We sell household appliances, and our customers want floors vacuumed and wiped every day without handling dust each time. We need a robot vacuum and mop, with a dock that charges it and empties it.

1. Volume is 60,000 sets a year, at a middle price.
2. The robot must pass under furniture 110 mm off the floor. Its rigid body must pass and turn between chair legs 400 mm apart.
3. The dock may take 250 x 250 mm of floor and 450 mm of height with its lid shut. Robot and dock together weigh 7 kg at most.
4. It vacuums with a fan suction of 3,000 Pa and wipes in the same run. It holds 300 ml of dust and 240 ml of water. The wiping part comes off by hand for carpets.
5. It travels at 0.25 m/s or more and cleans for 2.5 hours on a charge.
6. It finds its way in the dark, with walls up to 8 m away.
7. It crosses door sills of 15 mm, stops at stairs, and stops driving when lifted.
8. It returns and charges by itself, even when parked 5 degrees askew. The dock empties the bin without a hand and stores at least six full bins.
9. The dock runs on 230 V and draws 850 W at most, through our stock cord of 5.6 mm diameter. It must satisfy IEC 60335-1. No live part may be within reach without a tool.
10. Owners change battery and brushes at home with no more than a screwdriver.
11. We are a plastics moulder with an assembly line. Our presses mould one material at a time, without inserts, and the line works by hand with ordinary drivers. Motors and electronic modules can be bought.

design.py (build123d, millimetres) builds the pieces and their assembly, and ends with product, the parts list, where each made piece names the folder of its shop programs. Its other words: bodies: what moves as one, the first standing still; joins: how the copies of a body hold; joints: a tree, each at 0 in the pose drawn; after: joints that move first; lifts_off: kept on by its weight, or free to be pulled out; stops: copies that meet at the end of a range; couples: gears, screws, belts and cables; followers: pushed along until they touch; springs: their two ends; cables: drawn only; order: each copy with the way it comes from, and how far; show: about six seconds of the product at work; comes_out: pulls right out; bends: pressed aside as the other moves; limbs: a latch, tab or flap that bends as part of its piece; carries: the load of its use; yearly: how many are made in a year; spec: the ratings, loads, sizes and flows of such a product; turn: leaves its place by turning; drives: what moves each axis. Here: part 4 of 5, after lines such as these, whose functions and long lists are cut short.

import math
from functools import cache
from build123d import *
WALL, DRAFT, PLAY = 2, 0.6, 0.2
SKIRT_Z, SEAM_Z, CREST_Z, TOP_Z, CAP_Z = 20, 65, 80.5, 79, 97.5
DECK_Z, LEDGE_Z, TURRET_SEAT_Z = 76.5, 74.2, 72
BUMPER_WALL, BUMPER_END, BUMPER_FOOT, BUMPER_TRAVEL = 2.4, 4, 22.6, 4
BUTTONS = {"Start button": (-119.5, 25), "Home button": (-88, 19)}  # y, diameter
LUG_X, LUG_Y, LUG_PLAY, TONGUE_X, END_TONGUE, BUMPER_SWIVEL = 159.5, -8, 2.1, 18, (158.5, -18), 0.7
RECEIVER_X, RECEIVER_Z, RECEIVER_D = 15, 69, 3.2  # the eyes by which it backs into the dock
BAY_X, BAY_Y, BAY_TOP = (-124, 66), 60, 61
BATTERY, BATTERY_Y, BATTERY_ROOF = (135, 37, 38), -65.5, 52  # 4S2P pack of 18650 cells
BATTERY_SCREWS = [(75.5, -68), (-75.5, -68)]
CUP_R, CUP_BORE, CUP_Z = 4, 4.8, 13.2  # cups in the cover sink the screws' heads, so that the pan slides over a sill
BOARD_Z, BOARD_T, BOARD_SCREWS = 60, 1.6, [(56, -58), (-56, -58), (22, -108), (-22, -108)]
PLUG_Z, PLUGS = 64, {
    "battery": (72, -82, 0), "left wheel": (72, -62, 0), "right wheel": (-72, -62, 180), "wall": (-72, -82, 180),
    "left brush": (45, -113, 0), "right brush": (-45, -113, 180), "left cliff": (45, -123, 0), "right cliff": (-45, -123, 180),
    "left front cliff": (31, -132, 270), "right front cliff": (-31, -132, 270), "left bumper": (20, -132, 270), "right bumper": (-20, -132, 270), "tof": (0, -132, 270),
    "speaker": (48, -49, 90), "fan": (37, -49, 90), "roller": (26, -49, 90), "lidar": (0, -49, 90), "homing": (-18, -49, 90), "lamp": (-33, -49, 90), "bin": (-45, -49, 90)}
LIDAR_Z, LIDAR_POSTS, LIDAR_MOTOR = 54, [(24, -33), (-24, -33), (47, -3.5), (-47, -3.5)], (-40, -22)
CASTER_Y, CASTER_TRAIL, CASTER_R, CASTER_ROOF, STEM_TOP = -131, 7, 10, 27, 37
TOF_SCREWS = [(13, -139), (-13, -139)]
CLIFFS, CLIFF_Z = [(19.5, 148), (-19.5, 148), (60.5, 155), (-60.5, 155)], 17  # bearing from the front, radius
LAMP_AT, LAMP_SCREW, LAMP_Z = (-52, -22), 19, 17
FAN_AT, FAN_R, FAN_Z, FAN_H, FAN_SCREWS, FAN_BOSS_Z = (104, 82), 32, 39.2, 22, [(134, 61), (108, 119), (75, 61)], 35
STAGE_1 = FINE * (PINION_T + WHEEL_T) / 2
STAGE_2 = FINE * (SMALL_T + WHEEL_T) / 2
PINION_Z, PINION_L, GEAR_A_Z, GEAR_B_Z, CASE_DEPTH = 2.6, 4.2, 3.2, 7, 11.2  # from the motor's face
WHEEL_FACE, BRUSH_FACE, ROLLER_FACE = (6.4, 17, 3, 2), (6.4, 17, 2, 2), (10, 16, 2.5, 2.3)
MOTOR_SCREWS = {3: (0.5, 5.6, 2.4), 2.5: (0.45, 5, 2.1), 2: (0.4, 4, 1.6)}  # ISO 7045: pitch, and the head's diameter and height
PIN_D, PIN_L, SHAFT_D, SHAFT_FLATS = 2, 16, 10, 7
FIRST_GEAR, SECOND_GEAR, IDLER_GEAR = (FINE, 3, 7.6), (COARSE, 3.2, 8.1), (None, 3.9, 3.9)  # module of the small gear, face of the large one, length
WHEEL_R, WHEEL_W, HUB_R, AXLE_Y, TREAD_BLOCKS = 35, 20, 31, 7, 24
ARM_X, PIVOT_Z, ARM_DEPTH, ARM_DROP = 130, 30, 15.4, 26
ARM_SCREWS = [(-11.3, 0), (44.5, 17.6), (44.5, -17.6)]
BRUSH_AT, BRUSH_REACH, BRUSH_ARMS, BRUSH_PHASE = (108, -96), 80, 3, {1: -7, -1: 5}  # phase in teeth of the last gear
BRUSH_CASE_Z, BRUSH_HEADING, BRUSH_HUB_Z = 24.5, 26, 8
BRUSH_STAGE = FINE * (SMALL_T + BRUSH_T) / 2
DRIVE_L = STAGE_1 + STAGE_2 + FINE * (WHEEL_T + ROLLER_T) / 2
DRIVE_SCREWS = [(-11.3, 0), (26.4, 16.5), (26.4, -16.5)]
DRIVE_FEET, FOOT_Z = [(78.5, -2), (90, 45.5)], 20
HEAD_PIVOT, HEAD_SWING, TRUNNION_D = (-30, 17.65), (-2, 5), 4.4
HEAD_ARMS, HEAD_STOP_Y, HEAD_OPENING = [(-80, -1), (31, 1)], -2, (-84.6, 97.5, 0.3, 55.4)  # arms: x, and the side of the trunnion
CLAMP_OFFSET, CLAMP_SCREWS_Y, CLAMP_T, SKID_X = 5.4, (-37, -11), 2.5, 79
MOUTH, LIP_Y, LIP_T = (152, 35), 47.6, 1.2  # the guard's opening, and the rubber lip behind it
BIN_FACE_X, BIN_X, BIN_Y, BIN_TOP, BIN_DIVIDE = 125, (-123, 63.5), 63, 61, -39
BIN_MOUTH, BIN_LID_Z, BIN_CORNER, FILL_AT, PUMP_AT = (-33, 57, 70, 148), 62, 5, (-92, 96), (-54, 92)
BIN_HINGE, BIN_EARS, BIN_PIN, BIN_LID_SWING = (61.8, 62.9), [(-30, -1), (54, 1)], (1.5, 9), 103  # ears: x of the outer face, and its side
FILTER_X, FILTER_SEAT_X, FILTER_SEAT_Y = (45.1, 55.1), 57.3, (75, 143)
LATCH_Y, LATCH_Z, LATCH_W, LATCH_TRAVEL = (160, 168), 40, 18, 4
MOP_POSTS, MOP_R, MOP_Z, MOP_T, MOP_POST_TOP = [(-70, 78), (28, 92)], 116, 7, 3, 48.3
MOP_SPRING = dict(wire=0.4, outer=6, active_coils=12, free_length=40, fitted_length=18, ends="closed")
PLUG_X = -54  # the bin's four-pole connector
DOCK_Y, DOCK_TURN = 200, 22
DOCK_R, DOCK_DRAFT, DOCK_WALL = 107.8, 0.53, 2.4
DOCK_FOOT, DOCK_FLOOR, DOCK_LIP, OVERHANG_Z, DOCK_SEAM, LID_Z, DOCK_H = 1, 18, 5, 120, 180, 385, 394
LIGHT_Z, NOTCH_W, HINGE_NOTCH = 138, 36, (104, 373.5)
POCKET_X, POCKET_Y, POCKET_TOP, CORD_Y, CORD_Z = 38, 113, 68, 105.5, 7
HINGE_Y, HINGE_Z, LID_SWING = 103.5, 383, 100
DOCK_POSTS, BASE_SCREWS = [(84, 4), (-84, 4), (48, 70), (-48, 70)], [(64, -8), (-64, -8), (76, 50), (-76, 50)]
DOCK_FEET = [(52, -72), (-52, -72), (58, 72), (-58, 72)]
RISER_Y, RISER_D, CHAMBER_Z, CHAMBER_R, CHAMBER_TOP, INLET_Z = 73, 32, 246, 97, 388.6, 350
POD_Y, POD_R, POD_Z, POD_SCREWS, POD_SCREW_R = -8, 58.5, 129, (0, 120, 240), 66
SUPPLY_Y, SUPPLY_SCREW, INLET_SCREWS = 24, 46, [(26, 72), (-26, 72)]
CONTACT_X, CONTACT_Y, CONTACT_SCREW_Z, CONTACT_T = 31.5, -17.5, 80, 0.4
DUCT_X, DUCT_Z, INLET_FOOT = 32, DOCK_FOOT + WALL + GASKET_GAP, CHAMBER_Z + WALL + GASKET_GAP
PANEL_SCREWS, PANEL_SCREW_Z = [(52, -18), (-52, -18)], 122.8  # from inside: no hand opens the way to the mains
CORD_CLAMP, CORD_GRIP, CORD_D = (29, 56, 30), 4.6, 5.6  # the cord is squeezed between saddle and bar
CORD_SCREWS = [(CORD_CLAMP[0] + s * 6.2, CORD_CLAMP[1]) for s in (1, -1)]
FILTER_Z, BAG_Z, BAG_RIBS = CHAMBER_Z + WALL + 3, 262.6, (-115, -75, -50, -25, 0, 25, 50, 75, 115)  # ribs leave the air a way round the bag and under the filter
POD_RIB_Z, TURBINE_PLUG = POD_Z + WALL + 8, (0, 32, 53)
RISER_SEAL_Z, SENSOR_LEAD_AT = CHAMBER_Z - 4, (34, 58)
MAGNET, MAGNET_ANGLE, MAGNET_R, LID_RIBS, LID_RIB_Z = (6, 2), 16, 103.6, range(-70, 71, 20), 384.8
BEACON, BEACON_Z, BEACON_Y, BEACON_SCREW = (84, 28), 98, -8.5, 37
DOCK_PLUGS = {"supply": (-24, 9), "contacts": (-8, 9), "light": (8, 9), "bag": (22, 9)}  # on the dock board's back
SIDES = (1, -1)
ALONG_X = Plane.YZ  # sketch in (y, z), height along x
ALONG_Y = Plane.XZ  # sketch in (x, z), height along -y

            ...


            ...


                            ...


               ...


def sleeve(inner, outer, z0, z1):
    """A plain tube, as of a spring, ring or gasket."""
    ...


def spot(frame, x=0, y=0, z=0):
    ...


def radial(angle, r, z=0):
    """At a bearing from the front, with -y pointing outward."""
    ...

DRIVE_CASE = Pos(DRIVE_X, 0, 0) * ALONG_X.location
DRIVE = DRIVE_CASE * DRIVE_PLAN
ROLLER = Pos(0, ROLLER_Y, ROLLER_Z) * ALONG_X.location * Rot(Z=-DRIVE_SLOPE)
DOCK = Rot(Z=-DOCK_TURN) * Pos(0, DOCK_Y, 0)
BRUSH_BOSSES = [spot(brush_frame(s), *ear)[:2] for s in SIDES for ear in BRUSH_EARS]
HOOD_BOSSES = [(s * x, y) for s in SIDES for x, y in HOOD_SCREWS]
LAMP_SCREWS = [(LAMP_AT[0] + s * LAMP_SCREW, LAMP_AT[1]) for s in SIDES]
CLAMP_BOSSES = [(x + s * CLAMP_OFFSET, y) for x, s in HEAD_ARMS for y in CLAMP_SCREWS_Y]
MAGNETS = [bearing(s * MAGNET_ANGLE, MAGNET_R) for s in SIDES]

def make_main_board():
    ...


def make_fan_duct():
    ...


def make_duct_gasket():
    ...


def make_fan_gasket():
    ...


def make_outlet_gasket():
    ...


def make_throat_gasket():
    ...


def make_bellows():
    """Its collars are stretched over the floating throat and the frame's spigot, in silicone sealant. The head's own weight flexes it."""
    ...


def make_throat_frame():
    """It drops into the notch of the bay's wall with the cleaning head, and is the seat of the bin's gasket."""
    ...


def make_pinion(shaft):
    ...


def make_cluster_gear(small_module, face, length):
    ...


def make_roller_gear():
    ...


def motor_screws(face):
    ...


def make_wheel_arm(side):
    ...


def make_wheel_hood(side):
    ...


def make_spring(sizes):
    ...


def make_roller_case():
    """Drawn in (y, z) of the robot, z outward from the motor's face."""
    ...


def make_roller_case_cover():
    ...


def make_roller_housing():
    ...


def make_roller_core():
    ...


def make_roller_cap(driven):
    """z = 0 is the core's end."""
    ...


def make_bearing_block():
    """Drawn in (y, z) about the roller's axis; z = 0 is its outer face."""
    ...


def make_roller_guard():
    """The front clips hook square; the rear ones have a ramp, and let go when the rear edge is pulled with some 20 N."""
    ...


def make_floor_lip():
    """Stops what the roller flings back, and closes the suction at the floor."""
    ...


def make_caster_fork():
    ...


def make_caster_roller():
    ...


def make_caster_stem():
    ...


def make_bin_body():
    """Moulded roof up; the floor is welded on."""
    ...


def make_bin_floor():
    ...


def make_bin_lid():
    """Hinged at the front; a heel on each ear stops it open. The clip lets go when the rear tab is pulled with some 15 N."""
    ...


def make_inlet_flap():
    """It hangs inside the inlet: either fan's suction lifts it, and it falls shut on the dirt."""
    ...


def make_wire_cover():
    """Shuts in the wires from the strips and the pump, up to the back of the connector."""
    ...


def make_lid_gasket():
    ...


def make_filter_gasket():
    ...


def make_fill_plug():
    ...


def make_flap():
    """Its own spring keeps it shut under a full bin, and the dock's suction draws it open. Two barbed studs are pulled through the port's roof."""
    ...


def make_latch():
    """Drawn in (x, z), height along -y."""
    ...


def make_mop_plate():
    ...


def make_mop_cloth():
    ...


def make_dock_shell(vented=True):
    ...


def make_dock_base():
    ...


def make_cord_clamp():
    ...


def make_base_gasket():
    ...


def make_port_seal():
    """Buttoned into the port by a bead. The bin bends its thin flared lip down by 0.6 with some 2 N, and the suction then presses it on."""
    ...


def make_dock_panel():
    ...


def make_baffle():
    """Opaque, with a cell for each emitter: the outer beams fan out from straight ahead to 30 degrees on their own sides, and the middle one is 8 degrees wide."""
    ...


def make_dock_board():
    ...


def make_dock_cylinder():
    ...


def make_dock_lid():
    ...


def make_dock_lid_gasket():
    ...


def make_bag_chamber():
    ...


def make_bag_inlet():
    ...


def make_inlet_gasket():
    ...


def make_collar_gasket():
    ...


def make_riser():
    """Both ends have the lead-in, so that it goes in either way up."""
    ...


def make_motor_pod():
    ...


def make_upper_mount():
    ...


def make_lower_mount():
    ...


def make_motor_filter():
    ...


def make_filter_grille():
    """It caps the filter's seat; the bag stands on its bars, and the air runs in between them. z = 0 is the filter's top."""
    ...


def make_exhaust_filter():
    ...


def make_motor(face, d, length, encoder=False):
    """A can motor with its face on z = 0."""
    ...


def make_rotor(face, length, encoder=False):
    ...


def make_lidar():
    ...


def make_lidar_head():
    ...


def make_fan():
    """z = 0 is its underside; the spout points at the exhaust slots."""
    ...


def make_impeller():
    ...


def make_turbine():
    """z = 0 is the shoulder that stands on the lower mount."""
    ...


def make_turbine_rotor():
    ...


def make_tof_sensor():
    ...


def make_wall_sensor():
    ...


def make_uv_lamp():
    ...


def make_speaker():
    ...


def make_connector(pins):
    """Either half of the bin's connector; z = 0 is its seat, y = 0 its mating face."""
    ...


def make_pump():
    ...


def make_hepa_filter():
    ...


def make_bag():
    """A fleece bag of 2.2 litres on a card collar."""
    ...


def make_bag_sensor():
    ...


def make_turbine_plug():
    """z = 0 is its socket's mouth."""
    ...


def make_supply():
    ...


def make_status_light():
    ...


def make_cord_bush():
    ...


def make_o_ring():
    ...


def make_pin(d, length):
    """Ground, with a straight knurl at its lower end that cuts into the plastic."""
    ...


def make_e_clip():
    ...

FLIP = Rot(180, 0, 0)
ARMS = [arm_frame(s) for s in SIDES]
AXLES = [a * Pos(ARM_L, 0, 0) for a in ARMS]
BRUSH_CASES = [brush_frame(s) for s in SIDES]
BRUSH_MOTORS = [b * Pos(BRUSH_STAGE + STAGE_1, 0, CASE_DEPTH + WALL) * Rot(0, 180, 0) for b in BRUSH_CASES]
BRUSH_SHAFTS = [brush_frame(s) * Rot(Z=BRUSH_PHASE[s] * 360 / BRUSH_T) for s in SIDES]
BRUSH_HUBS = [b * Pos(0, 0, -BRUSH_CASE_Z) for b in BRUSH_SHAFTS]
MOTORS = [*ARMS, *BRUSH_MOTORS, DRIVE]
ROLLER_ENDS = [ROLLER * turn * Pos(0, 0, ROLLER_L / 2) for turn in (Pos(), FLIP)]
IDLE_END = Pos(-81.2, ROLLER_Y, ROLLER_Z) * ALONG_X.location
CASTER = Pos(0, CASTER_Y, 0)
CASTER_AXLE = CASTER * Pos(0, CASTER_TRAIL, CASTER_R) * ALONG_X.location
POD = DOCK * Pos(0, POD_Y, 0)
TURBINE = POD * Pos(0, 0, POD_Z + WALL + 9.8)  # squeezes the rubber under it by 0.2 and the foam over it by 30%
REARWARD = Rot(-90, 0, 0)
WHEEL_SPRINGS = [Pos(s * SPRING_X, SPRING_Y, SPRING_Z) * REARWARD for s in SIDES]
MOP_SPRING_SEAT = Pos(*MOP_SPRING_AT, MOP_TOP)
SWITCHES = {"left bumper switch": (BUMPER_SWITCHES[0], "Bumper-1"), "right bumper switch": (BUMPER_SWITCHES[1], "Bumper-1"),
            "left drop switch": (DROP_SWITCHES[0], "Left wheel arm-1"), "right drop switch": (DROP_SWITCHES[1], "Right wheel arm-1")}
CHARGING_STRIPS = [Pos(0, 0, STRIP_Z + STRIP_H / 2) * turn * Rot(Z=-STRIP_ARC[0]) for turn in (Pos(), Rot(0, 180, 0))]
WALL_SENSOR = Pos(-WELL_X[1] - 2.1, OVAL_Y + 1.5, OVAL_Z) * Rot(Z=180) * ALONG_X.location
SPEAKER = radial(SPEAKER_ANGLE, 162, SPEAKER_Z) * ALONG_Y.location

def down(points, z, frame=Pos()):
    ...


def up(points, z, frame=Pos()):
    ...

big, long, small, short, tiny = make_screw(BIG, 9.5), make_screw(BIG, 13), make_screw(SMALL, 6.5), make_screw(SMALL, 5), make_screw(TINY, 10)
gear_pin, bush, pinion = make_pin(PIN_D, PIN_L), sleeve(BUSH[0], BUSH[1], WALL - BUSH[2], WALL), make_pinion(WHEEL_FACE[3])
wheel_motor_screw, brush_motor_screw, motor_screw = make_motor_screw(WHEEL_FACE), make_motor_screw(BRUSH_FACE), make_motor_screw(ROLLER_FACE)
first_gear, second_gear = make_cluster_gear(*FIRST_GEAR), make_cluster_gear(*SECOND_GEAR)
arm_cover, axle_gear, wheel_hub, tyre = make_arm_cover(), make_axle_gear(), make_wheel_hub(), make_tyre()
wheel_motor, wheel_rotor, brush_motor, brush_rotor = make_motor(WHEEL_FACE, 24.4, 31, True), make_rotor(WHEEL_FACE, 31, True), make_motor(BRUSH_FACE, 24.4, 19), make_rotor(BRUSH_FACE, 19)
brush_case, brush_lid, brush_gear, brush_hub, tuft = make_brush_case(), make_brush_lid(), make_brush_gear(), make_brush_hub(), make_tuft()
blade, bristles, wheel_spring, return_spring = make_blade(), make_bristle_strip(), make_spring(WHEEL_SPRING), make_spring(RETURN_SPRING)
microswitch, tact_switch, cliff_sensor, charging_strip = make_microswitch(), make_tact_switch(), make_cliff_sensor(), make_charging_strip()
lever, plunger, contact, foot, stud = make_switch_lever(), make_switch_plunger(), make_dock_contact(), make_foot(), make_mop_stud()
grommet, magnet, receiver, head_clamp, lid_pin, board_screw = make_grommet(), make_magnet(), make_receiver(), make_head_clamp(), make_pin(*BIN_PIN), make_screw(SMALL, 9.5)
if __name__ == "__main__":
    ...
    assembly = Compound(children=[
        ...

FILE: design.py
        *[p * small for p in up(BATTERY_SCREWS, CUP_Z - WALL)],  # Battery screw
        Pos(0, 0, BOARD_Z) * make_main_board(),  # Main board-1
        *[p * small for p in down(BOARD_SCREWS, BOARD_Z + BOARD_T)],  # Board screw
        *[Pos(0, y, BOARD_Z + BOARD_T) * tact_switch for y, _ in BUTTONS.values()],  # Button switch
        *[Pos(0, y, BOARD_Z + BOARD_T) * plunger for y, _ in BUTTONS.values()],  # Switch plunger
        Pos(0, 0, LIDAR_Z) * make_lidar(),  # Lidar-1
        Pos(0, 0, LIDAR_Z) * make_lidar_head(),  # Lidar head-1
        *[p * small for p in down(LIDAR_POSTS, LIDAR_Z + WALL)],  # Lidar screw
        Pos(0, 0, STEM_TOP) * make_tof_sensor(),  # ToF sensor-1
        *[p * small for p in down(TOF_SCREWS, STEM_TOP + WALL)],  # ToF screw
        WALL_SENSOR * make_wall_sensor(),  # Wall sensor-1
        *[Pos(s * RECEIVER_X, 166.6, RECEIVER_Z) * REARWARD * receiver for s in SIDES],  # Homing receiver
        *[radial(*c, CLIFF_Z) * cliff_sensor for c in CLIFFS],  # Cliff sensor
        Pos(*LAMP_AT, LAMP_Z) * make_uv_lamp(),  # UV lamp-1
        *[p * small for p in down(LAMP_SCREWS, LAMP_Z + 1.6)],  # Lamp screw
        SPEAKER * make_speaker(),  # Speaker-1
        Pos() * make_fan_duct(),  # Fan duct-1
        Pos(0, 0, SKIRT_Z + WALL) * make_duct_gasket(),  # Duct gasket-1
        Pos(*FAN_AT, FAN_BOSS_Z + WALL) * make_fan_gasket(),  # Fan gasket-1
        Pos(BAY_X[1] - 3.8, 0, 0) * ALONG_X.location * make_outlet_gasket(),  # Outlet gasket-1
        Pos(0, 0, FAN_Z) * make_fan(),  # Fan-1
        Pos(*FAN_AT, FAN_Z) * make_impeller(),  # Fan impeller-1
        *[p * long for p in down(FAN_SCREWS, FAN_Z + WALL)],  # Fan screw
        Pos(PLUG_X, BIN_Y + 0.5, BAY_TOP) * Rot(Z=180) * make_connector(True),  # Bin socket-1
        ARMS[0] * make_wheel_arm(1),  # Left wheel arm-1
        ARMS[1] * make_wheel_arm(-1),  # Right wheel arm-1
        *[a * arm_cover for a in ARMS],  # Arm cover
        *[p * small for a in ARMS for p in down(ARM_SCREWS, ARM_DEPTH + WALL, a)],  # Arm screw
        *[a * wheel_motor for a in ARMS],  # Wheel motor
        *[a * wheel_rotor for a in ARMS],  # Wheel rotor
        *[p * wheel_motor_screw for m in ARMS for p in down(motor_screws(WHEEL_FACE), WALL, m)],  # Wheel motor screw
        *[p * brush_motor_screw for m in BRUSH_MOTORS for p in down(motor_screws(BRUSH_FACE), WALL, m)],  # Brush motor screw
        *[p * motor_screw for p in down(motor_screws(ROLLER_FACE), WALL, DRIVE)],  # Motor screw
        *[m * Pos(0, 0, PINION_Z) * pinion for m in (*ARMS, *BRUSH_MOTORS)],  # Pinion
        DRIVE * Pos(0, 0, PINION_Z) * make_pinion(ROLLER_FACE[3]),  # Roller pinion-1
        *[m * Pos(STAGE_1, 0, GEAR_A_Z) * first_gear for m in MOTORS],  # First gear
        *[a * Pos(STAGE_1 + STAGE_2, 0, GEAR_B_Z) * second_gear for a in ARMS],  # Second gear
        *[a * Pos(x, 0, 0.3) * gear_pin for a in ARMS for x in (STAGE_1, STAGE_1 + STAGE_2)],  # Gear pin
        *[p * Pos(0, 0, -1.4) * gear_pin for p in (*(b * Pos(BRUSH_STAGE, 0, 0) for b in BRUSH_CASES), DRIVE * Pos(STAGE_1, 0, 0))],  # Gear pin
        *[p * bush for p in (*AXLES, *BRUSH_CASES, DRIVE * Pos(DRIVE_L, 0, 0))],  # Bush
        *[a * axle_gear for a in AXLES],  # Axle gear
        *[a * wheel_hub for a in AXLES],  # Wheel hub
        *[a * tyre for a in AXLES],  # Tyre
        *[a * Pos(0, 0, -18) * FLIP * big for a in AXLES],  # Wheel screw
        Pos() * make_wheel_hood(1),  # Left wheel hood-1
        Pos() * make_wheel_hood(-1),  # Right wheel hood-1
        *[p * big for p in down(HOOD_BOSSES, PIVOT_Z + WALL)],  # Hood screw
        *[p * wheel_spring for p in WHEEL_SPRINGS],  # Wheel spring
        *[b * brush_case for b in BRUSH_CASES],  # Brush gear case
        *[b * brush_lid for b in BRUSH_CASES],  # Brush gear lid
        *[m * brush_motor for m in BRUSH_MOTORS],  # Brush motor
        *[m * brush_rotor for m in BRUSH_MOTORS],  # Brush rotor
        *[b * brush_gear for b in BRUSH_SHAFTS],  # Brush gear
        *[p * long for p in down(BRUSH_BOSSES, BRUSH_CASE_Z + CASE_DEPTH + WALL)],  # Brush case screw
        *[h * brush_hub for h in BRUSH_HUBS],  # Brush hub
        *[h * Rot(Z=360 / BRUSH_ARMS * k) * tuft for h in BRUSH_HUBS for k in range(BRUSH_ARMS)],  # Bristle tuft
        *[b * Pos(0, 0, -15.1) * FLIP * small for b in BRUSH_SHAFTS],  # Brush screw
        DRIVE_CASE * make_roller_case(),  # Roller gear case-1
        DRIVE * make_roller_case_cover(),  # Roller gear cover-1
        *[p * small for p in down(DRIVE_SCREWS, CASE_DEPTH + WALL, DRIVE)],  # Gear cover screw
        *[p * big for p in down(DRIVE_FEET, FOOT_Z + 2.2)],  # Gear case screw
        DRIVE * make_motor(ROLLER_FACE, 27.7, 38),  # Roller motor-1
        DRIVE * make_rotor(ROLLER_FACE, 38),  # Roller rotor-1
        DRIVE * Pos(STAGE_1 + STAGE_2, 0, GEAR_B_Z) * make_cluster_gear(*IDLER_GEAR),  # Idler gear-1
        DRIVE * Pos(STAGE_1 + STAGE_2, 0, 1) * make_pin(PIN_D, 12),  # Idler pin-1
        DRIVE * Pos(DRIVE_L, 0, 0) * make_roller_gear(),  # Roller gear-1
        Pos() * make_roller_housing(),  # Roller housing-1
        *[Pos(x + s * CLAMP_OFFSET, 0, FOOT_Z) * head_clamp for x, s in HEAD_ARMS],  # Head clamp
        *[p * big for p in down(CLAMP_BOSSES, FOOT_Z + CLAMP_T)],  # Housing screw
        Pos() * make_bellows(),  # Throat bellows-1
        Pos() * make_throat_frame(),  # Throat frame-1
        ROLLER * make_roller_core(),  # Roller core-1
        *[ROLLER * Rot(Z=120 * k) * Rot(0, 90, 0) * Pos(0, 0, -1) * blade for k in range(3)],  # Roller blade
        *[ROLLER * Rot(Z=120 * k + 60) * Rot(0, 90, 0) * Pos(0, 0, -1) * bristles for k in range(3)],  # Bristle strip
        ROLLER_ENDS[0] * make_roller_cap(True),  # Drive cap-1
        ROLLER_ENDS[1] * make_roller_cap(False),  # Idle cap-1
        ROLLER_ENDS[1] * Pos(0, 0, -3.4) * make_pin(3, 10),  # Roller pin-1
        IDLE_END * Pos(0, 0, 1.2) * sleeve(3, 4.3, 0, 3),  # Bearing inner ring-1
        IDLE_END * Pos(0, 0, 1.2) * sleeve(4.36, 7, 0, 3),  # Bearing outer ring-1
        IDLE_END * make_bearing_block(),  # Bearing block-1
        Pos() * make_roller_guard(),  # Roller guard-1
        Pos(0, LIP_Y + LIP_T, 0) * ALONG_Y.location * make_floor_lip(),  # Floor lip-1
        CASTER * make_caster_fork(),  # Caster fork-1
        CASTER * make_caster_stem(),  # Caster stem-1
        CASTER * Pos(0, 0, STEM_TOP + 0.17) * make_e_clip(),  # Caster clip-1
        CASTER_AXLE * make_caster_roller(),  # Caster roller-1
        CASTER_AXLE * Pos(0, 0, 10) * FLIP * make_pin(PIN_D, 20),  # Caster axle-1
        Pos() * make_bin_body(),  # Bin body-1
        Pos() * make_bin_floor(),  # Bin floor-1
        Pos() * make_bin_lid(),  # Bin lid-1
        *[Pos(x + s * 4.3, *BIN_HINGE) * Rot(0, -90 * s, 0) * lid_pin for x, s in BIN_EARS],  # Bin lid pin
        Pos() * make_inlet_flap(),  # Inlet flap-1
        Pos() * make_wire_cover(),  # Wire cover-1
        Pos(0, 0, BIN_LID_Z - 1.5) * make_lid_gasket(),  # Bin lid gasket-1
        Pos(0, 0, SKIRT_Z + WALL) * make_hepa_filter(),  # HEPA filter-1
        Pos(FILTER_X[1], 0, 0) * ALONG_X.location * make_filter_gasket(),  # Filter gasket-1
        Pos(0, BIN_Y + 0.3, 0) * ALONG_Y.location * make_throat_gasket(),  # Throat gasket-1
        Pos() * make_flap(),  # Emptying flap-1
        Pos(*FILL_AT, BIN_TOP) * make_fill_plug(),  # Fill plug-1
        Pos(*PUMP_AT, SKIRT_Z + WALL) * make_pump(),  # Water pump-1
        *[p * grommet for p in (Pos(*PUMP_AT, BIN_TOP), DOCK * Pos(*SENSOR_LEAD_AT, CHAMBER_Z + WALL))],  # Grommet
        Pos() * make_latch(),  # Bin latch-1
        *[p * charging_strip for p in CHARGING_STRIPS],  # Charging strip
        Pos(PLUG_X, BIN_Y + 0.5, BIN_TOP) * make_connector(False),  # Bin plug-1
        Pos() * make_mop_plate(),  # Mop plate-1
        Pos(0, 0, MOP_Z) * make_mop_cloth(),  # Mop cloth-1
        MOP_SPRING_SEAT * make_spring(MOP_SPRING),  # Mop spring-1
        *[p * stud for p in down(MOP_POSTS, MOP_POST_TOP)],  # Mop stud
        DOCK * make_dock_shell(),  # Dock shell-1
        DOCK * make_dock_base(),  # Dock base-1
        DOCK * Pos(0, 0, DOCK_FOOT + WALL) * make_base_gasket(),  # Base gasket-1
        *[p * big for p in up(BASE_SCREWS, 4, DOCK)],  # Base screw
        *[p * foot for p in down(DOCK_FEET, DOCK_FOOT, DOCK)],  # Foot
        DOCK * make_port_seal(),  # Port seal-1
        DOCK * Pos(-POCKET_X - 2, CORD_Y, CORD_Z) * ALONG_X.location * make_cord_bush(),  # Cord bush-1
        DOCK * Pos(0, 0, CORD_CLAMP[2] + CORD_GRIP / 2) * make_cord_clamp(),  # Cord clamp-1
        *[p * big for p in down(CORD_SCREWS, CORD_CLAMP[2] + CORD_GRIP / 2 + 3, DOCK)],  # Cord screw
        DOCK * Pos(0, SUPPLY_Y, DOCK_FLOOR + 9) * make_supply(),  # Power unit-1
        DOCK * Pos(*TURBINE_PLUG) * make_turbine_plug(),  # Turbine plug-1
        *[p * big for p in down([(s * SUPPLY_SCREW, SUPPLY_Y) for s in SIDES], DOCK_FLOOR + 9 + WALL, DOCK)],  # Power unit screw
        DOCK * make_dock_panel(),  # Dock panel-1
        *[p * big for p in down(PANEL_SCREWS, PANEL_SCREW_Z, DOCK)],  # Panel screw
        DOCK * make_baffle(),  # Beacon baffle-1
        *[DOCK * Pos(s * CONTACT_X, 0, 0) * contact for s in SIDES],  # Dock contact
        *[DOCK * Pos(s * CONTACT_X, CONTACT_Y + CONTACT_T, CONTACT_SCREW_Z) * REARWARD * short for s in SIDES],  # Contact screw
        DOCK * Pos(0, BEACON_Y, BEACON_Z) * REARWARD * make_dock_board(),  # Dock board-1
        *[DOCK * Pos(s * BEACON_SCREW, BEACON_Y + BOARD_T, BEACON_Z) * REARWARD * board_screw for s in SIDES],  # Dock board screw
        DOCK * Pos(0, DOCK_WALL + 0.03 - dock_r(LIGHT_Z), LIGHT_Z) * ALONG_Y.location * make_status_light(),  # Status light-1
        DOCK * Pos(0, RISER_Y, DOCK_FLOOR + 0.15) * make_riser(),  # Riser pipe-1
        DOCK * Pos(0, RISER_Y, RISER_SEAL_Z) * make_o_ring(),  # Riser seal-1
        DOCK * make_dock_cylinder(),  # Dock cylinder-1
        DOCK * make_bag_chamber(),  # Bag chamber-1
        *[p * long for p in down(DOCK_POSTS, DOCK_SEAM + DOCK_WALL + WALL, DOCK)],  # Chamber screw
        POD * make_motor_pod(),  # Motor pod-1
        *[p * big for p in up([bearing(a, POD_SCREW_R) for a in POD_SCREWS], CHAMBER_Z - 11.5, POD)],  # Pod screw
        POD * Pos(0, 0, POD_Z + WALL) * make_lower_mount(),  # Lower mount-1
        POD * Pos(0, 0, POD_RIB_Z) * make_exhaust_filter(),  # Exhaust filter-1
        TURBINE * make_turbine(),  # Turbine-1
        TURBINE * make_turbine_rotor(),  # Turbine rotor-1
        POD * Pos(0, 0, CHAMBER_Z - 6) * make_upper_mount(),  # Upper mount-1
        POD * Pos(0, 0, FILTER_Z) * make_motor_filter(),  # Motor filter-1
        POD * Pos(0, 0, FILTER_Z + 5) * make_filter_grille(),  # Filter grille-1
        DOCK * make_bag_inlet(),  # Bag inlet-1
        *[p * big for p in down(INLET_SCREWS, INLET_FOOT + WALL, DOCK)],  # Inlet screw
        DOCK * Pos(0, 0, CHAMBER_Z + WALL) * make_inlet_gasket(),  # Inlet gasket-1
        DOCK * Pos(0, 52.85, INLET_Z) * ALONG_Y.location * make_collar_gasket(),  # Collar gasket-1
        DOCK * Pos(0, 52.35, 298) * ALONG_Y.location * make_bag_sensor(),  # Bag sensor-1
        DOCK * make_bag(),  # Dust bag-1
        DOCK * make_dock_lid(),  # Dock lid-1
        DOCK * Pos(0, 0, DOCK_H - 6.7) * make_dock_lid_gasket(),  # Dock lid gasket-1
        *[p * magnet for z in (CHAMBER_TOP - MAGNET[1], CHAMBER_TOP + 0.05) for p in down(MAGNETS, z, DOCK)],  # Lid magnet
        DOCK * Pos(18, HINGE_Y, HINGE_Z) * ALONG_X.location * FLIP * make_pin(3, 36),  # Hinge pin-1
    ])


# ---------------------------------------------------------------- Product

X, Y, Z = [1, 0, 0], [0, 1, 0], [0, 0, 1]
WHITE, BLACK, GREY = "#e9eaf2 plastic", "black plastic", "dark grey plastic"
NAMES = {1: "left", 2: "right"}


def way(frame, x=0, y=0, z=1):
    return tuple(b - a for a, b in zip(spot(frame), spot(frame, x, y, z)))


def back(direction):
    return [-v for v in direction]


def copies(name, first, last=None):
    """Copies 1 to first, or first to last."""
    return [f"{name}-{k}" for k in (range(first, last + 1) if last else range(1, first + 1))]


def made(name, material, finish, **more):
    return {name: {"folder": name.lower().replace(" ", "_"), "material": material, "finish": finish, **more}}


def bought(names, what, finish=None, **more):
    return {name: {"bought": what, **({"finish": finish} if finish else {}), **more} for name in names.split(", ")}


def unit(fixed, moving, what, finishes, grams, **more):
    return {**bought(fixed, what, finishes[0], grams=grams[0], **more), **bought(moving, what, finishes[1], grams=grams[1])}


def put(names, direction=None, travel=30, **more):
    return {"put": names if isinstance(names, list) else [names], **({"from": list(direction), "travel": travel} if direction else {}), **more}


def group(name, *steps):
    return {"group": name, "steps": list(steps)}


def hinge(name, on, at, axis, **more):
    return {"name": name, "type": "hinge", "on": on, "moves": name, "at": list(at), "axis": list(axis), **more}


def slide(name, on, at, axis, travel, **more):
    return {**hinge(name, on, at, axis, range=travel, **more), "type": "slide"}


def mesh(follows, drive, ratio, follower, driver):
    return {"follows": follows, "drive": drive, "ratio": -ratio, "between": [follower, driver]}


def motor_steps(kind, k, screws, pinion, frame):
    """A motor goes against its plate, takes its screws, then its pinion."""
    out = way(frame)
    return [put([f"{kind} motor-{k}", f"{kind} rotor-{k}"], back(out), 45), put(copies(screws, 2 * k - 1, 2 * k), out), put(pinion, out)]


def motor_threads(face):
    return [{"male": False, "d": face[2], "pitch": MOTOR_SCREWS[face[2]][0], "from": [*p, 0], "to": [*p, -5]} for p in motor_screws(face)]


def wheel_steps(k):
    out, side = way(ARMS[k - 1]), NAMES[k]
    return [group(f"{side} wheel", put(f"Wheel hub-{k}"), put(f"Tyre-{k}", back(out))),
            group(f"{side} arm", put(f"{side.title()} wheel arm-1"), put([f"Bush-{k}", *copies("Gear pin", 2 * k - 1, 2 * k)], out), *motor_steps("Wheel", k, "Wheel motor screw", f"Pinion-{k}", ARMS[k - 1]),
                  put(f"First gear-{k}", out), put(f"Second gear-{k}", out), put(f"Axle gear-{k}", out, 40), put(f"Arm cover-{k}", out), put(copies("Arm screw", 3 * k - 2, 3 * k), out),
                  put(f"@{side} wheel", back(out)), put(f"Wheel screw-{k}", back(out))),
            put(f"@{side} arm", Z, 80)]


def switch_steps(k):
    return [put([f"Microswitch-{k}", f"Switch lever-{k}"], Z), put(f"Switch screw-{k}", Z)]


def hood_steps(k):
    return [put(f"{NAMES[k].title()} wheel hood-1", Z, 60), put(copies("Hood screw", 3 * k - 2, 3 * k), Z, 50), *switch_steps(k + 2), put(f"Wheel spring-{k}", Z)]


def brush_steps(k):
    side = NAMES[k]
    return [group(f"{side} brush motor", put(f"Brush gear lid-{k}"), *motor_steps("Brush", k, "Brush motor screw", f"Pinion-{k + 2}", BRUSH_MOTORS[k - 1])),
            group(f"{side} brush drive", put(f"Brush gear case-{k}"), put([f"Bush-{k + 2}", f"Gear pin-{k + 4}"], Z), put(f"Brush gear-{k}", Z), put(f"First gear-{k + 2}", Z), put(f"@{side} brush motor", Z)),
            put(f"@{side} brush drive", Z, 60), put(copies("Brush case screw", 3 * k - 2, 3 * k), Z),
            group(f"{side} brush", put(f"Brush hub-{k}"), put(copies("Bristle tuft", 3 * k - 2, 3 * k), Z)), put(f"@{side} brush", back(Z)), put(f"Brush screw-{k}", back(Z))]


OUT, ACROSS, DOCKED = way(DOCK, 0, -1, 0), way(DOCK, 1, 0, 0), {"travel.turn": -DOCK_TURN}
AWAY = {"travel.slide": 300}
BIN_OUT = {**AWAY, "bin latch": -LATCH_TRAVEL, "bin": 125}
DOCK_COPIES = ["Dock shell-1", "Dock base-1", *copies("Base screw", 4), *copies("Foot", 4), "Port seal-1", "Cord bush-1", "Power unit-1", *copies("Power unit screw", 2), "Dock panel-1"]
ROBOT_COPIES = ["Chassis-1", "Upper shell-1", *copies("Shell screw", 4), "Top disc-1", "Turret guard-1", *copies("Turret screw", 3), "Turret cap-1",
                *copies("Return spring", 2), *copies("Microswitch", 4), *copies("Switch screw", 4), "Battery-1", "Battery socket-1", "Battery cover-1", *copies("Battery screw", 2), "Main board-1", *copies("Board screw", 4), *copies("Button switch", 2),
                "Lidar-1", *copies("Lidar screw", 4), "ToF sensor-1", *copies("ToF screw", 2), "Wall sensor-1", *copies("Cliff sensor", 4), "UV lamp-1", *copies("Lamp screw", 2), "Speaker-1",
                "Fan duct-1", "Duct gasket-1", "Fan gasket-1", "Outlet gasket-1", "Fan-1", *copies("Fan screw", 3), "Bin socket-1", "Left wheel hood-1", "Right wheel hood-1", *copies("Hood screw", 6),
                *copies("Wheel spring", 2), *copies("Brush gear case", 2), *copies("Brush gear lid", 2), *copies("Brush motor", 2), *copies("Brush case screw", 6),
                *copies("Brush motor screw", 4), *copies("Gear pin", 5, 6), *copies("Bush", 3, 4), *copies("Head clamp", 2), *copies("Housing screw", 4), "Throat bellows-1", "Throat frame-1", *copies("Homing receiver", 2)]
HEAD_COPIES = ["Roller housing-1", "Roller gear case-1", "Roller gear cover-1", *copies("Gear cover screw", 3), *copies("Gear case screw", 2), "Roller motor-1", *copies("Motor screw", 2),
               "Gear pin-7", "Idler pin-1", "Bush-5", "Bearing outer ring-1", "Bearing block-1", "Roller guard-1", "Floor lip-1"]
PIVOT_TURN = DOCK_TURN * (ARM_X - 1 - WHEEL_W / 2) / WHEEL_R
RUN = 210
RUN_TURN = math.degrees(RUN / WHEEL_R)

def wires(d, colours, *points, body="robot", frame=Pos(), first=None):
    """Wires side by side through points (x, y, z) of a body; the first two may ride on another. Their way at each is the mean of the runs on both sides."""
    points, colours = [Vector(spot(frame, *p)) for p in points], colours.split()
    runs = [(b - a).normalized() for a, b in zip(points, points[1:])]
    ways = [(a + b).normalized() for a, b in zip(runs[:1] + runs, runs + runs[-1:])]
    across = [ways[-1].cross(Vector(0.01, 0, 1))]
    for w in ways[::-1]:
        across.append((across[-1] - w * across[-1].dot(w)).normalized())
    return [{"d": d, "finish": f"{colour} plastic", "through": [[first if first and k < 2 else body, list(p + a * 1.05 * d * (n - (len(colours) - 1) / 2)), list(w)]
                                                                  for k, (p, w, a) in enumerate(zip(points, ways, across[::-1]))]} for n, colour in enumerate(colours)]


def lead(plug, d, colours, *points, side=1, **how):
    """Wires that end in a plug of the main board; side -1 mirrors their points."""
    x, y, heading = PLUGS[plug]
    return wires(d, colours, *((side * px, py, pz) for px, py, pz in points), (x + 4 * cos(heading), y + 4 * sin(heading), PLUG_Z), (x - cos(heading), y - sin(heading), PLUG_Z), **how)


def dock_lead(plug, d, colours, *points):
    """Wires from a plug of the dock's board."""
    x, up = DOCK_PLUGS[plug]
    return wires(d, colours, (x, BEACON_Y + BOARD_T, BEACON_Z + up), (x, BEACON_Y + 10, BEACON_Z + up), *points, body="dock", frame=DOCK)


# Rails
#   230 V 3.7 A   cord > clamp > power unit (fuse, relay) > keyed plug > turbine
#   24 V 2 A      power unit > resettable fuse and foldback limiter on the dock board (1.6 A; 0.1 A into a short) > leaf contacts > charging strips > bin connector > charger chip (1.2 A, 16.6 V), which needs no processor
#   14.4 V 5 A    battery (protection, thermistor) > battery socket > fuse > main switch (on by the start button or the dock, held by the processor) > wheels, fan, converter
#   14.4 V 4 A    from that rail through a second switch, which either dropped wheel opens without the processor > roller, brushes and lamp
#   5 V 1.5 A     step-down converter on the main board > lidar, pump, amplifier;  3.3 V 0.5 A from it > navigation module, motor processor and sensors
# Loads, their drivers on the main board, and the plugs of their cables
#   wheel motors: an H-bridge each, limited to 0.85 A (0.6 N m); Hall encoders and drop switches: inputs; "left wheel", "right wheel"
#   roller 3 A peak, brushes 0.5 A peak: a low-side switch each, with a shunt by which a jam is seen and a resettable fuse; "roller", "left brush", "right brush"
#   lamp, pump: a low-side switch each; "lamp", "bin".  An input senses the bin through the resting pump's winding; without the bin, fan and roller don't start
#   fan 2 A: its own driver, with speed set and read; "fan".  Lidar: serial line to the navigation module, and motor speed; "lidar".  Speaker: amplifier; "speaker"
#   ToF and front homing: I2C and two inputs; "tof".  Rear homing: two inputs; "homing".  Wall, cliff and bumper sensors: inputs; a plug each
#   The start button, a lifted wheel or a cliff stops the drives. The dock's board switches the relay, the contacts, the beacon and the light, and reads the bag sensor.
LEADS = [
    lead("battery", 1.6, "red black", (73.5, BATTERY_Y, 43), (79, BATTERY_Y, 43.3), (88, -67, 46.5), (96, -73, 54), (95, -80, 61), (86, -82, 63.7)),
    *[c for s, side in zip(SIDES, NAMES.values()) for c in (
        lead(f"{side} wheel", 1.4, "red grey", (93, -39.8, 30.8), (89, -40.2, 30.8), (80.5, -45, 32.5), (80, -53, 40), (91, -57, 48.5), (96, -59.5, 55), (93, -61.5, 62), (85, -62, 64), side=s, first=f"{side} arm"),
        lead(f"{side} wheel", 0.8, "yellow black", (110.6, -38, 54), (107.5, -38.5, 54.3), (103.5, -45, 57.5), (99.5, -56, 64), (94, -63, 66.5), (86, -64, 66), side=s),
        lead(f"{side} brush", 1, "red black", (75, -112, 56.7), (74.6, -112, 60), (69, -112.4, 65.2), (59, -113, 64.7), side=s),
        lead(f"{side} cliff", 0.8, "white black", (134.9, -76.3, 29), (134.9, -76.3, 35), (131, -83, 48), (119, -96, 60), (98, -114, 65), (76, -123, 65), side=s),
        lead(f"{side} front cliff", 0.8, "white black", (49.4, -139.5, 29), (49.4, -139.5, 35), (46, -144, 50), (37, -147, 60), (32, -142, 63.6), side=s),
        lead(f"{side} bumper", 0.8, "yellow black", (71.1, -139.5, 29), (69.9, -137.2, 29.4), (67, -135.5, 36), (62, -143, 47), (48, -151, 55), (30, -152, 60), (21.5, -145, 63.3), side=s))],
    lead("tof", 1, "white black", (0, -154, 55), (0, -153, 58.5), (0, -146, 63.6)),
    lead("wall", 0.8, "white black", (-154.6, -51.5, 55), (-154, -55, 55.3), (-148, -62, 58), (-134, -66, 62), (-110, -79, 65), (-88, -82, 64.4)),
    lead("roller", 1.3, "red black", (46, -25, 47), (41.5, -25.5, 47.6), (35, -28.5, 52), (31, -34, 60), (27.5, -40, 63.5), first="head"),
    *[lead("homing", 0.8, "white black", (s * RECEIVER_X, 163, RECEIVER_Z), (s * RECEIVER_X, 157, RECEIVER_Z), (2 * s - 8, 130, 69), (2 * s - 8, 85, 69), (2 * s - 20, 52, 67.5), (-37.5, 20, 66 + s), (-37, -6, 66 + s), (-29, -24, 66 + s), (s - 20, -37, 65 + s)) for s in SIDES],
    lead("fan", 1.3, "red black", (92, 66, 61.5), (89.5, 62, 61.7), (80, 44, 63), (67, 6, 63.5), (53, -22, 64), (40.5, -37, 64)),
    lead("speaker", 0.8, "blue black", (157.2, 39.2, 47), (155.6, 39.2, 50.5), (153, 43.5, 61), (141, 48.5, 66), (120, 50, 66.5), (99, 46, 66.5), (82, 20, 67), (64, -24, 66), (51, -38, 64.3)),
    lead("lidar", 1, "white black", (-5, -30.6, 62), (-4.6, -34, 62.2), (-1.5, -40, 63.4)),
    lead("lamp", 0.8, "red black", (-58, -23, 18.6), (-58, -23, 25), (-57, -29, 40), (-49, -38, 53), (-38, -39.5, 61.5)),
    lead("bin", 1.3, "red black", (PLUG_X, 55, 62.8), (PLUG_X, 48, 63), (-56, 20, 64), (-57, -14, 65), (-49, -35, 64.8)),
    wires(1.2, "red", (13.6, 165, 52), (15.5, 162.6, 54.5), (15.6, 161, 58), (13, 160.6, 61.2), (8, 159.4, 62.2), (-4, 157.6, 62.2), (-37, 157.8, 62.2), (-48.6, 150.6, 62.2), (-56.5, 126, 62.2), (-58.2, 92, 62.2), (-57, 69.5, 62.4), body="bin"),
    wires(1.2, "black", (-13.6, 165, 52), (-12.6, 162.6, 54.5), (-12.6, 161, 58), (-15.2, 160.7, 61.2), (-20, 160.2, 62.2), (-37, 159.6, 62.2), (-50, 151, 62.2), (-58.2, 126, 62.2), (-59.8, 92, 62.2), (-58.5, 69.5, 62.4), body="bin"),
    wires(0.8, "blue black", (*PUMP_AT, 52), (*PUMP_AT, 56), (*PUMP_AT, 60.2), (-54, 91, 62.2), (-54, 88.5, 62.8), (-53, 80, 62.5), (-52, 69.5, 62.5), body="bin"),
    wires(CORD_D, "black", (-72, CORD_Y, CORD_Z), (-45, CORD_Y, CORD_Z), (-32, CORD_Y, CORD_Z), (-14, 105.5, 11.5), (2, 104.5, 23), (17, 99, 29.5), (27.5, 84, CORD_CLAMP[2]),
          *((CORD_CLAMP[0], y, CORD_CLAMP[2]) for y in (66, CORD_CLAMP[1], 47)), body="dock", frame=DOCK),
    # The leads of turbine and bag sensor have 130 of slack: they are plugged in while the dock's top is held that far above its shell.
    wires(2, "brown blue", (0, 32, 59), (0, 32, 72), (-8, 31, 86), (-26, 29, 84), (-40, 28, 68), (-58, 28, 62), (-72, 30, 76), (-66, 33, 100), (-42, 35, 110), (-16, 34, 108), (-2, 32, 116),
          (0, 32, 128), (0, 32, 138), (0, 32, 149), (0, 29.5, 157), (0, 25, 162), body="dock", frame=DOCK),
    dock_lead("supply", 1.3, "red black", (-24, 10, 99), (-24, 12, 80), (-24, 12, 60), (-24, 12, 53)),
    *[dock_lead("contacts", 1.4, colour, (s * 9 - 4, 7, 96), (s * 20, 4, 82), (s * (CONTACT_X - 4), -5, 79.5), (s * (CONTACT_X - 3), -12, 82), (s * (CONTACT_X - 2), CONTACT_Y + CONTACT_T, 83.8))
      for s, colour in zip(SIDES, ("red", "black"))],  # soldered to the leaves' tails
    dock_lead("light", 0.8, "white black", (8, 6, 114), (8, 0, 123), (8, -13, 125.7), (7, -50, 125.8), (3, -74, 127.5), (0, -92, 137), (0, -101.7, LIGHT_Z)),
    dock_lead("bag", 1, "white black", (28, 14, 100), (46, 22, 76), (64, 30, 72), (68, 38, 92), (46, 46, 110), (25, 54, 122), (20.5, 55, 142), (20, 55, 182), (33, 58, 228), (*SENSOR_LEAD_AT, 240), (*SENSOR_LEAD_AT, 244), (*SENSOR_LEAD_AT, 249), (*SENSOR_LEAD_AT, 253), (31, 54, 270), (19, 49, 291), (4.5, 50.8, 298)),
]
CABLES = [wire for bundle in LEADS for wire in bundle]

product = {
    "name": "Robot vacuum and mop with self-emptying dock",
    "yearly": 60000,
    "pieces": {
        **made("Chassis", "ABS", BLACK), **made("Upper shell", "ABS", WHITE), **made("Top disc", "ABS", WHITE), **made("Start button", "PC", BLACK), **made("Home button", "PC", BLACK),
        **made("Turret guard", "PC-ABS", "#cfd1d8 plastic"), **made("Turret cap", "aluminium 5052-H32", "aluminium"), **made("Bumper", "PC-ABS", WHITE), **made("Front window", "PC", BLACK),
        **made("Bumper strip", "ABS", BLACK), **made("Return spring", "stainless steel 304", "stainless steel"), **made("Battery cover", "ABS V0", BLACK), **made("Main board", "FR4", "green plastic"),
        **made("Fan duct", "ABS", GREY), **made("Duct gasket", "foam", "black foam"), **made("Fan gasket", "foam", "black foam"), **made("Outlet gasket", "foam", "black foam"),
        **made("Left wheel arm", "ABS", GREY), **made("Right wheel arm", "ABS", GREY), **made("Arm cover", "PA6", GREY), **made("Pinion", "brass C360", "brass"), **made("Roller pinion", "brass C360", "brass"),
        **made("First gear", "acetal (POM)", "white plastic"), **made("Second gear", "PA6", "ivory plastic"), **made("Axle gear", "acetal (POM)", "white plastic"),
        **made("Wheel hub", "ABS", BLACK), **made("Tyre", "TPU", "black rubber"), **made("Left wheel hood", "ABS", BLACK), **made("Right wheel hood", "ABS", BLACK), **made("Wheel spring", "spring steel", "steel"),
        **made("Brush gear case", "ABS", GREY), **made("Brush gear lid", "acetal (POM)", GREY), **made("Brush gear", "PA6", "ivory plastic"), **made("Brush hub", "ABS", "#1c9fc4 plastic"),
        **made("Roller gear case", "ABS", GREY), **made("Roller gear cover", "PA6", GREY), **made("Idler gear", "PA6", "ivory plastic"), **made("Roller gear", "acetal (POM)", "white plastic"),
        **made("Roller housing", "ABS", BLACK), **made("Roller core", "ABS", GREY), **made("Roller blade", "rubber NR", "grey rubber"), **made("Drive cap", "ABS", GREY), **made("Idle cap", "ABS", GREY),
        **made("Bearing block", "ABS", GREY), **made("Roller guard", "ABS", BLACK), **made("Floor lip", "rubber NR", "grey rubber"), **made("Head clamp", "acetal (POM)", BLACK), **made("Throat bellows", "silicone", "black rubber"),
        **made("Throat frame", "ABS", BLACK), **made("Caster fork", "PA6", BLACK), **made("Caster stem", "cold-heading steel C10C", "zinc steel"), **made("Caster roller", "acetal (POM)", BLACK),
        **made("Bin body", "ABS", WHITE), **made("Bin floor", "ABS", GREY), **made("Bin lid", "ABS", GREY), **made("Bin lid gasket", "foam", "black foam"), **made("Throat gasket", "foam", "black foam"),
        **made("Filter gasket", "foam", "black foam"), **made("Emptying flap", "silicone", "grey rubber"), **made("Fill plug", "silicone", "black rubber"), **made("Bin latch", "acetal (POM)", WHITE),
        **made("Charging strip", "brass C260", "nickel"), **made("Mop plate", "ABS", GREY), **made("Mop cloth", "fabric", "grey fabric"), **made("Mop spring", "stainless steel 304", "stainless steel"),
        **made("Mop stud", "rubber EPDM", "black rubber"), **made("Inlet flap", "rubber NR", "grey rubber"), **made("Wire cover", "ABS", GREY),
        **made("Cord clamp", "ABS V0", GREY), **made("Beacon baffle", "ABS", BLACK), **made("Filter grille", "ABS", GREY),
        **made("Dock shell", "ABS V0", WHITE), **made("Dock base", "ABS V0", "grey plastic"), **made("Base gasket", "foam", "black foam"), **made("Port seal", "silicone", "grey rubber"), **made("Dock panel", "PC", BLACK),
        **made("Dock contact", "phosphor bronze", "nickel", flexible=True), **made("Dock board", "FR4", "green plastic"), **made("Riser pipe", "PVC", "grey plastic"), **made("Dock cylinder", "ABS V0", WHITE),
        **made("Bag chamber", "ABS V0", GREY), **made("Motor pod", "PP V0", BLACK), **made("Lower mount", "rubber EPDM", "black rubber"), **made("Upper mount", "foam", "black foam"),
        **made("Exhaust filter", "foam", "black foam"), **made("Motor filter", "foam", "black foam"), **made("Bag inlet", "ABS", GREY), **made("Collar gasket", "foam", "black foam"),
        **made("Inlet gasket", "foam", "black foam"), **made("Dock lid", "ABS", WHITE), **made("Dock lid gasket", "foam", "black foam"),
        **bought("Shell screw, Wheel screw, Hood screw, Gear case screw, Housing screw, Cord screw, Panel screw, Base screw, Power unit screw, Pod screw, Inlet screw", "TAPPING 2.9x9.5"),
        **bought("Fan screw, Brush case screw, Chamber screw", "TAPPING 2.9x13"),
        **bought("Turret screw, Strip screw, Battery screw, Board screw, Lidar screw, ToF screw, Lamp screw, Arm screw, Brush screw, Gear cover screw", "TAPPING 2.2x6.5"),
        **bought("Contact screw", "TAPPING 2.2x5"), **bought("Switch screw", "TAPPING 1.9x10"), **bought("Dock board screw", "TAPPING 2.2x9.5"), **bought("Caster clip", "DIN6799 3.2"),
        **bought("Motor screw", "ISO7045 M2.5x5"), **bought("Wheel motor screw", "ISO7045 M3x5"), **bought("Brush motor screw", "ISO7045 M2x5"),  # with a locking patch on their threads
        **{name: {"bought": f"end-knurled steel pin {d}x{length}, hardened and ground", "finish": "steel", "grams": round(0.00617 * d * d * length, 1)}
           for name, d, length in (("Gear pin", PIN_D, PIN_L), ("Idler pin", PIN_D, 12), ("Caster axle", PIN_D, 20), ("Roller pin", 3, 10), ("Hinge pin", 3, 36), ("Bin lid pin", *BIN_PIN))},
        **bought("Riser seal", "ORING 32x2"), **bought("Lid magnet", "MAGNET 6x2"), **bought("Grommet", "silicone grommet for a 3.6 mm hole in a 2 mm wall", "black rubber", material="silicone", grams=0.05),
        **bought("Bearing inner ring, Bearing outer ring", "BEARING 683"), **bought("Bush", "sintered bronze bush 10x13x8, ISO 2795", "bronze", grams=3), **bought("Foot", "FOOT 12x1"),
        **unit("Wheel motor", "Wheel rotor", "DC motor 370, 12 V 0.5 A 5100 rpm, with D shaft and Hall encoder", ("steel", "steel"), (52, 2), threads=motor_threads(WHEEL_FACE)),
        **unit("Brush motor", "Brush rotor", "DC motor 310, 12 V 0.15 A 3300 rpm, with D shaft", ("steel", "steel"), (27, 0.6), threads=motor_threads(BRUSH_FACE)),
        **unit("Roller motor", "Roller rotor", "DC motor 385, 14.4 V 0.9 A 11500 rpm, with D shaft", ("steel", "steel"), (73, 1.1), threads=motor_threads(ROLLER_FACE)),
        **unit("Lidar", "Lidar head", "lidar scanner 8 m with belt motor and encoder, 5 V 2 W", (BLACK, BLACK), (105, 55)),
        **unit("Fan", "Fan impeller", "brushless fan motor in its scroll, with driver, 14.4 V 28 W, 3000 Pa", ("white plastic", "white plastic"), (95, 25)),
        **unit("Turbine", "Turbine rotor", "vacuum motor 230 V 800 W, double insulated, with thermal cut-out", ("zinc steel", "aluminium"), (1020, 50)),
        **bought("Battery", "lithium-ion pack 14.4 V 5200 mAh (4S2P 18650) with protection board, thermistor and end contacts", "blue plastic", grams=400),
        **bought("Battery socket", "leaf-spring battery connector, 4 poles, 8 A", BLACK, grams=1),
        **unit("Microswitch", "Switch lever", "microswitch with hinge lever, 30 V 0.1 A", (BLACK, "steel"), (0.6, 0.1)), **unit("Button switch", "Switch plunger", "tact switch 6x6x5, 24 V 50 mA", (BLACK, BLACK), (0.25, 0.05)),
        **bought("ToF sensor", "time-of-flight sensor with infrared homing receivers, 3.3 V", BLACK, grams=8), **bought("Wall sensor", "infrared wall sensor, 3.3 V", BLACK, grams=3),
        **bought("Homing receiver", "infrared homing receiver, 38 kHz, 3.3 V", BLACK, grams=0.5), **bought("Turbine plug", "keyed plug, 2 poles, 250 V 10 A", "white plastic", grams=1),
        **bought("Cliff sensor", "infrared cliff sensor, 3.3 V", BLACK, grams=2), **bought("UV lamp", "UV-C LED module with quartz window, 14.4 V 1 W", "violet plastic", grams=6),
        **bought("Speaker", "speaker 20 mm, 8 ohm 1 W", "grey plastic", grams=4), **bought("Bin socket", "spring-pin connector, 4 poles, 3 A", BLACK, grams=1), **bought("Bin plug", "sealed contact pad connector, 4 poles, 3 A", BLACK, grams=1),
        **bought("Water pump", "submersible micro diaphragm pump with check valve, 5 V 0.5 W", "white plastic", grams=12), **bought("HEPA filter", "pleated HEPA cassette with mesh and foam, 78x40x10", "white plastic", grams=12),
        **bought("Bristle tuft", "nylon bristle tuft in a sleeve", BLACK, material="PA6", grams=0.8, flexible=True), **bought("Bristle strip", "nylon strip brush 147 mm", BLACK, material="PA6", grams=2, flexible=True),
        **bought("Power unit", "closed power supply 230 V to 24 V 2 A, double insulated, with fuse and 10 A turbine relay", BLACK, grams=190), **bought("Cord bush", "cord grommet for 5.6 mm cord", BLACK, grams=0.12),
        **bought("Status light", "white LED 3 mm flat top, 3 V 10 mA", "clear", grams=0.2), **bought("Bag sensor", "reflective infrared sensor, 5 V", BLACK, grams=1),
        **bought("Dust bag", "fleece dust bag 2.2 l with card collar", "white fabric", material="fabric", grams=25),
    },
    "bodies": {
        "dock": DOCK_COPIES,
        "robot": ROBOT_COPIES,
        "head": HEAD_COPIES,
        **{name: members for k, side in NAMES.items() for name, members in {
            f"{side} arm": [f"{side.title()} wheel arm-1", f"Arm cover-{k}", *copies("Arm screw", 3 * k - 2, 3 * k), f"Wheel motor-{k}", *copies("Wheel motor screw", 2 * k - 1, 2 * k), *copies("Gear pin", 2 * k - 1, 2 * k), f"Bush-{k}"],
            f"{side} wheel": [f"Axle gear-{k}", f"Wheel hub-{k}", f"Tyre-{k}", f"Wheel screw-{k}"],
            f"{side} second gear": [f"Second gear-{k}"], f"{side} first gear": [f"First gear-{k}"], f"{side} wheel rotor": [f"Wheel rotor-{k}", f"Pinion-{k}"],
            f"{side} brush": [f"Brush gear-{k}", f"Brush hub-{k}", *copies("Bristle tuft", 3 * k - 2, 3 * k), f"Brush screw-{k}"],
            f"{side} brush gear": [f"First gear-{k + 2}"], f"{side} brush rotor": [f"Brush rotor-{k}", f"Pinion-{k + 2}"]}.items()},
        "roller": ["Roller gear-1", "Roller core-1", *copies("Roller blade", 3), *copies("Bristle strip", 3), "Drive cap-1", "Idle cap-1", "Roller pin-1", "Bearing inner ring-1"],
        "idler": ["Idler gear-1"], "roller first gear": ["First gear-5"], "roller rotor": ["Roller rotor-1", "Roller pinion-1"],
        "lidar": ["Lidar head-1"], "fan": ["Fan impeller-1"],
        "caster": ["Caster fork-1", "Caster stem-1", "Caster clip-1", "Caster axle-1"], "caster roller": ["Caster roller-1"],
        "bumper": ["Bumper-1", "Front window-1", "Bumper strip-1", *copies("Strip screw", 6)],
        "bin": ["Bin body-1", "Bin floor-1", "HEPA filter-1", "Filter gasket-1", "Throat gasket-1", "Emptying flap-1", "Fill plug-1", "Water pump-1", "Grommet-1", *copies("Charging strip", 2), "Bin plug-1",
                "Return spring-3", "Inlet flap-1", "Wire cover-1", *copies("Bin lid pin", 2)],
        "bin lid": ["Bin lid-1", "Bin lid gasket-1"], "bin latch": ["Bin latch-1"],
        "mop": ["Mop plate-1", "Mop cloth-1", *copies("Mop stud", 2), "Mop spring-1"],
        **{name: [f"Switch lever-{k}"] for k, name in enumerate(SWITCHES, 1)},
        **{body: [copy] for k, name in enumerate(BUTTONS, 1) for body, copy in ((name.lower(), f"{name}-1"), (f"key {k}", f"Switch plunger-{k}"))},
        "turbine": ["Turbine rotor-1"], "bag": ["Dust bag-1"], "dock lid": ["Dock lid-1", "Dock lid gasket-1", *copies("Lid magnet", 3, 4)],
    },
    "joins": [
        ["Top disc-1", "Upper shell-1", "glue"], ["Front window-1", "Bumper-1", "glue"],
        ["Turret cap-1", "Turret guard-1", "glue"], ["Wall sensor-1", "Right wheel hood-1", "glue"], *[[c, "Chassis-1", "glue"] for c in ("Speaker-1", "Bin socket-1", "Battery socket-1", "Throat frame-1")],
        *[[c, "Upper shell-1", "glue"] for c in copies("Homing receiver", 2)], ["Throat bellows-1", "Throat frame-1", "press"],
        *[[c, "Fan duct-1", "glue"] for c in ("Outlet gasket-1", "Fan gasket-1", "Duct gasket-1")], *[[c, "Main board-1", "solder"] for c in copies("Button switch", 2)],
        ["Roller guard-1", "Roller housing-1", "snap"], ["Floor lip-1", "Roller guard-1", "glue"],
        # The flat of a pinion carries its torque; retaining compound keeps it on its shaft.
        *[[f"Pinion-{k}", rotor, "glue"] for k, rotor in enumerate([*copies("Wheel rotor", 2), *copies("Brush rotor", 2)], 1)], ["Roller pinion-1", "Roller rotor-1", "glue"],
        *[[c, f"{side.title()} wheel arm-1", "press"] for k, side in NAMES.items() for c in (f"Bush-{k}", *copies("Gear pin", 2 * k - 1, 2 * k))],
        *[[c, f"Brush gear case-{k}", "press"] for k in NAMES for c in (f"Bush-{k + 2}", f"Gear pin-{k + 4}")], *[[c, "Roller gear case-1", "press"] for c in ("Bush-5", "Gear pin-7", "Idler pin-1")],
        *[[f"Tyre-{k}", f"Wheel hub-{k}", "press"] for k in NAMES],
        *[[c, f"Brush hub-{k}", "glue"] for k in NAMES for c in copies("Bristle tuft", 3 * k - 2, 3 * k)],
        *[[c, "Roller core-1", "glue"] for c in (*copies("Roller blade", 3), *copies("Bristle strip", 3), "Drive cap-1", "Idle cap-1")],
        ["Roller pin-1", "Idle cap-1", "press"], ["Bearing inner ring-1", "Roller pin-1", "press"], ["Bearing outer ring-1", "Bearing block-1", "press"],
        ["Caster stem-1", "Caster fork-1", "press"], ["Caster axle-1", "Caster fork-1", "press"], ["Caster clip-1", "Caster stem-1", "snap"],
        ["Bin floor-1", "Bin body-1", "weld"],  # by ultrasound; the ridge that melts away is not drawn
        ["Throat gasket-1", "Bin body-1", "glue"], ["Bin lid gasket-1", "Bin lid-1", "glue"], ["Filter gasket-1", "HEPA filter-1", "glue"], ["Emptying flap-1", "Bin floor-1", "snap"],
        ["Fill plug-1", "Bin body-1", "press"], ["Grommet-1", "Bin body-1", "press"],  # the tank breathes between the pump's wires
        ["Water pump-1", "Bin floor-1", "glue"],  # bedded in sealant in its seat
        *[[c, "Bin body-1", "glue"] for c in ("Bin plug-1", "Wire cover-1", "Inlet flap-1", *copies("Charging strip", 2))],
        *[[c, "Bin body-1", "press"] for c in copies("Bin lid pin", 2)], *[[c, "Mop plate-1", "glue"] for c in copies("Mop stud", 2)],
        ["Mop cloth-1", "Mop plate-1", "glue"],  # hook and loop: it peels off for washing
        *[[c, "Dock base-1", "glue"] for c in (*copies("Foot", 4), "Base gasket-1")], ["Port seal-1", "Dock shell-1", "snap"], ["Dock panel-1", "Dock shell-1", "snap"],
        ["Status light-1", "Dock shell-1", "glue"], ["Riser pipe-1", "Dock shell-1", "glue"], *[[c, "Bag inlet-1", "glue"] for c in ("Collar gasket-1", "Inlet gasket-1", "Bag sensor-1")],
        ["Turbine plug-1", "Power unit-1", "press"], ["Filter grille-1", "Bag chamber-1", "rests"],
        ["Exhaust filter-1", "Motor pod-1", "press"], *[[c, "Bag chamber-1", "press"] for c in ("Motor filter-1", "Riser seal-1", "Grommet-2", "Hinge pin-1")],
        *[[c, "Bag chamber-1", "glue"] for c in copies("Lid magnet", 2)], *[[c, "Dock lid-1", "glue"] for c in ("Dock lid gasket-1", *copies("Lid magnet", 3, 4))],
    ],
    "joints": [
        # The robot is no part of its dock: it stands by its weight
        {"name": "travel", "type": "turn-slide", "on": "dock", "moves": "robot", "at": [0, 0, 0], "axis": OUT, "about": Z, "range": {"slide": [0, 1000], "turn": [-DOCK_TURN, 0]}, "lifts_off": True, "comes_out": True},
        *[joint for k, side in NAMES.items() for joint in (
            hinge(f"{side} arm", "robot", spot(ARMS[k - 1]), X, range=[-ARM_DROP, 0], lifted=True),
            hinge(f"{side} wheel", f"{side} arm", spot(AXLES[k - 1]), X),
            hinge(f"{side} second gear", f"{side} arm", spot(ARMS[k - 1], STAGE_1 + STAGE_2, 0, GEAR_B_Z), X),
            hinge(f"{side} first gear", f"{side} arm", spot(ARMS[k - 1], STAGE_1, 0, GEAR_B_Z), X),
            hinge(f"{side} wheel rotor", f"{side} arm", spot(ARMS[k - 1]), X),
            hinge(f"{side} brush", "robot", spot(BRUSH_CASES[k - 1]), Z),
            hinge(f"{side} brush gear", "robot", spot(BRUSH_CASES[k - 1], BRUSH_STAGE, 0, GEAR_B_Z), Z),
            hinge(f"{side} brush rotor", "robot", spot(BRUSH_MOTORS[k - 1]), Z))],
        hinge("head", "robot", (HEAD_ARMS[1][0] + 2.6, *HEAD_PIVOT), X, range=list(HEAD_SWING), holds_by="load", lifted=True),  # the floor bears its skids
        hinge("roller", "head", spot(ROLLER), X), hinge("idler", "head", spot(DRIVE, STAGE_1 + STAGE_2, 0, GEAR_B_Z), X),
        hinge("roller first gear", "head", spot(DRIVE, STAGE_1, 0, GEAR_B_Z), X), hinge("roller rotor", "head", spot(DRIVE), X),
        hinge("lidar", "robot", (0, 0, TURRET_SEAT_Z), Z), hinge("fan", "robot", (*FAN_AT, FAN_Z + FAN_H), Z),
        hinge("caster", "robot", (0, CASTER_Y, CASTER_ROOF), Z), hinge("caster roller", "caster", spot(CASTER_AXLE), X),
        {"name": "bumper", "type": "turn-slide", "on": "robot", "moves": "bumper", "at": [0, -158, BUMPER_FOOT - 1], "axis": Y, "about": Z,
         "range": {"slide": [0, BUMPER_TRAVEL], "turn": [-BUMPER_SWIVEL, BUMPER_SWIVEL]}, "after": {"bumper.slide": BUMPER_TRAVEL / 2}},
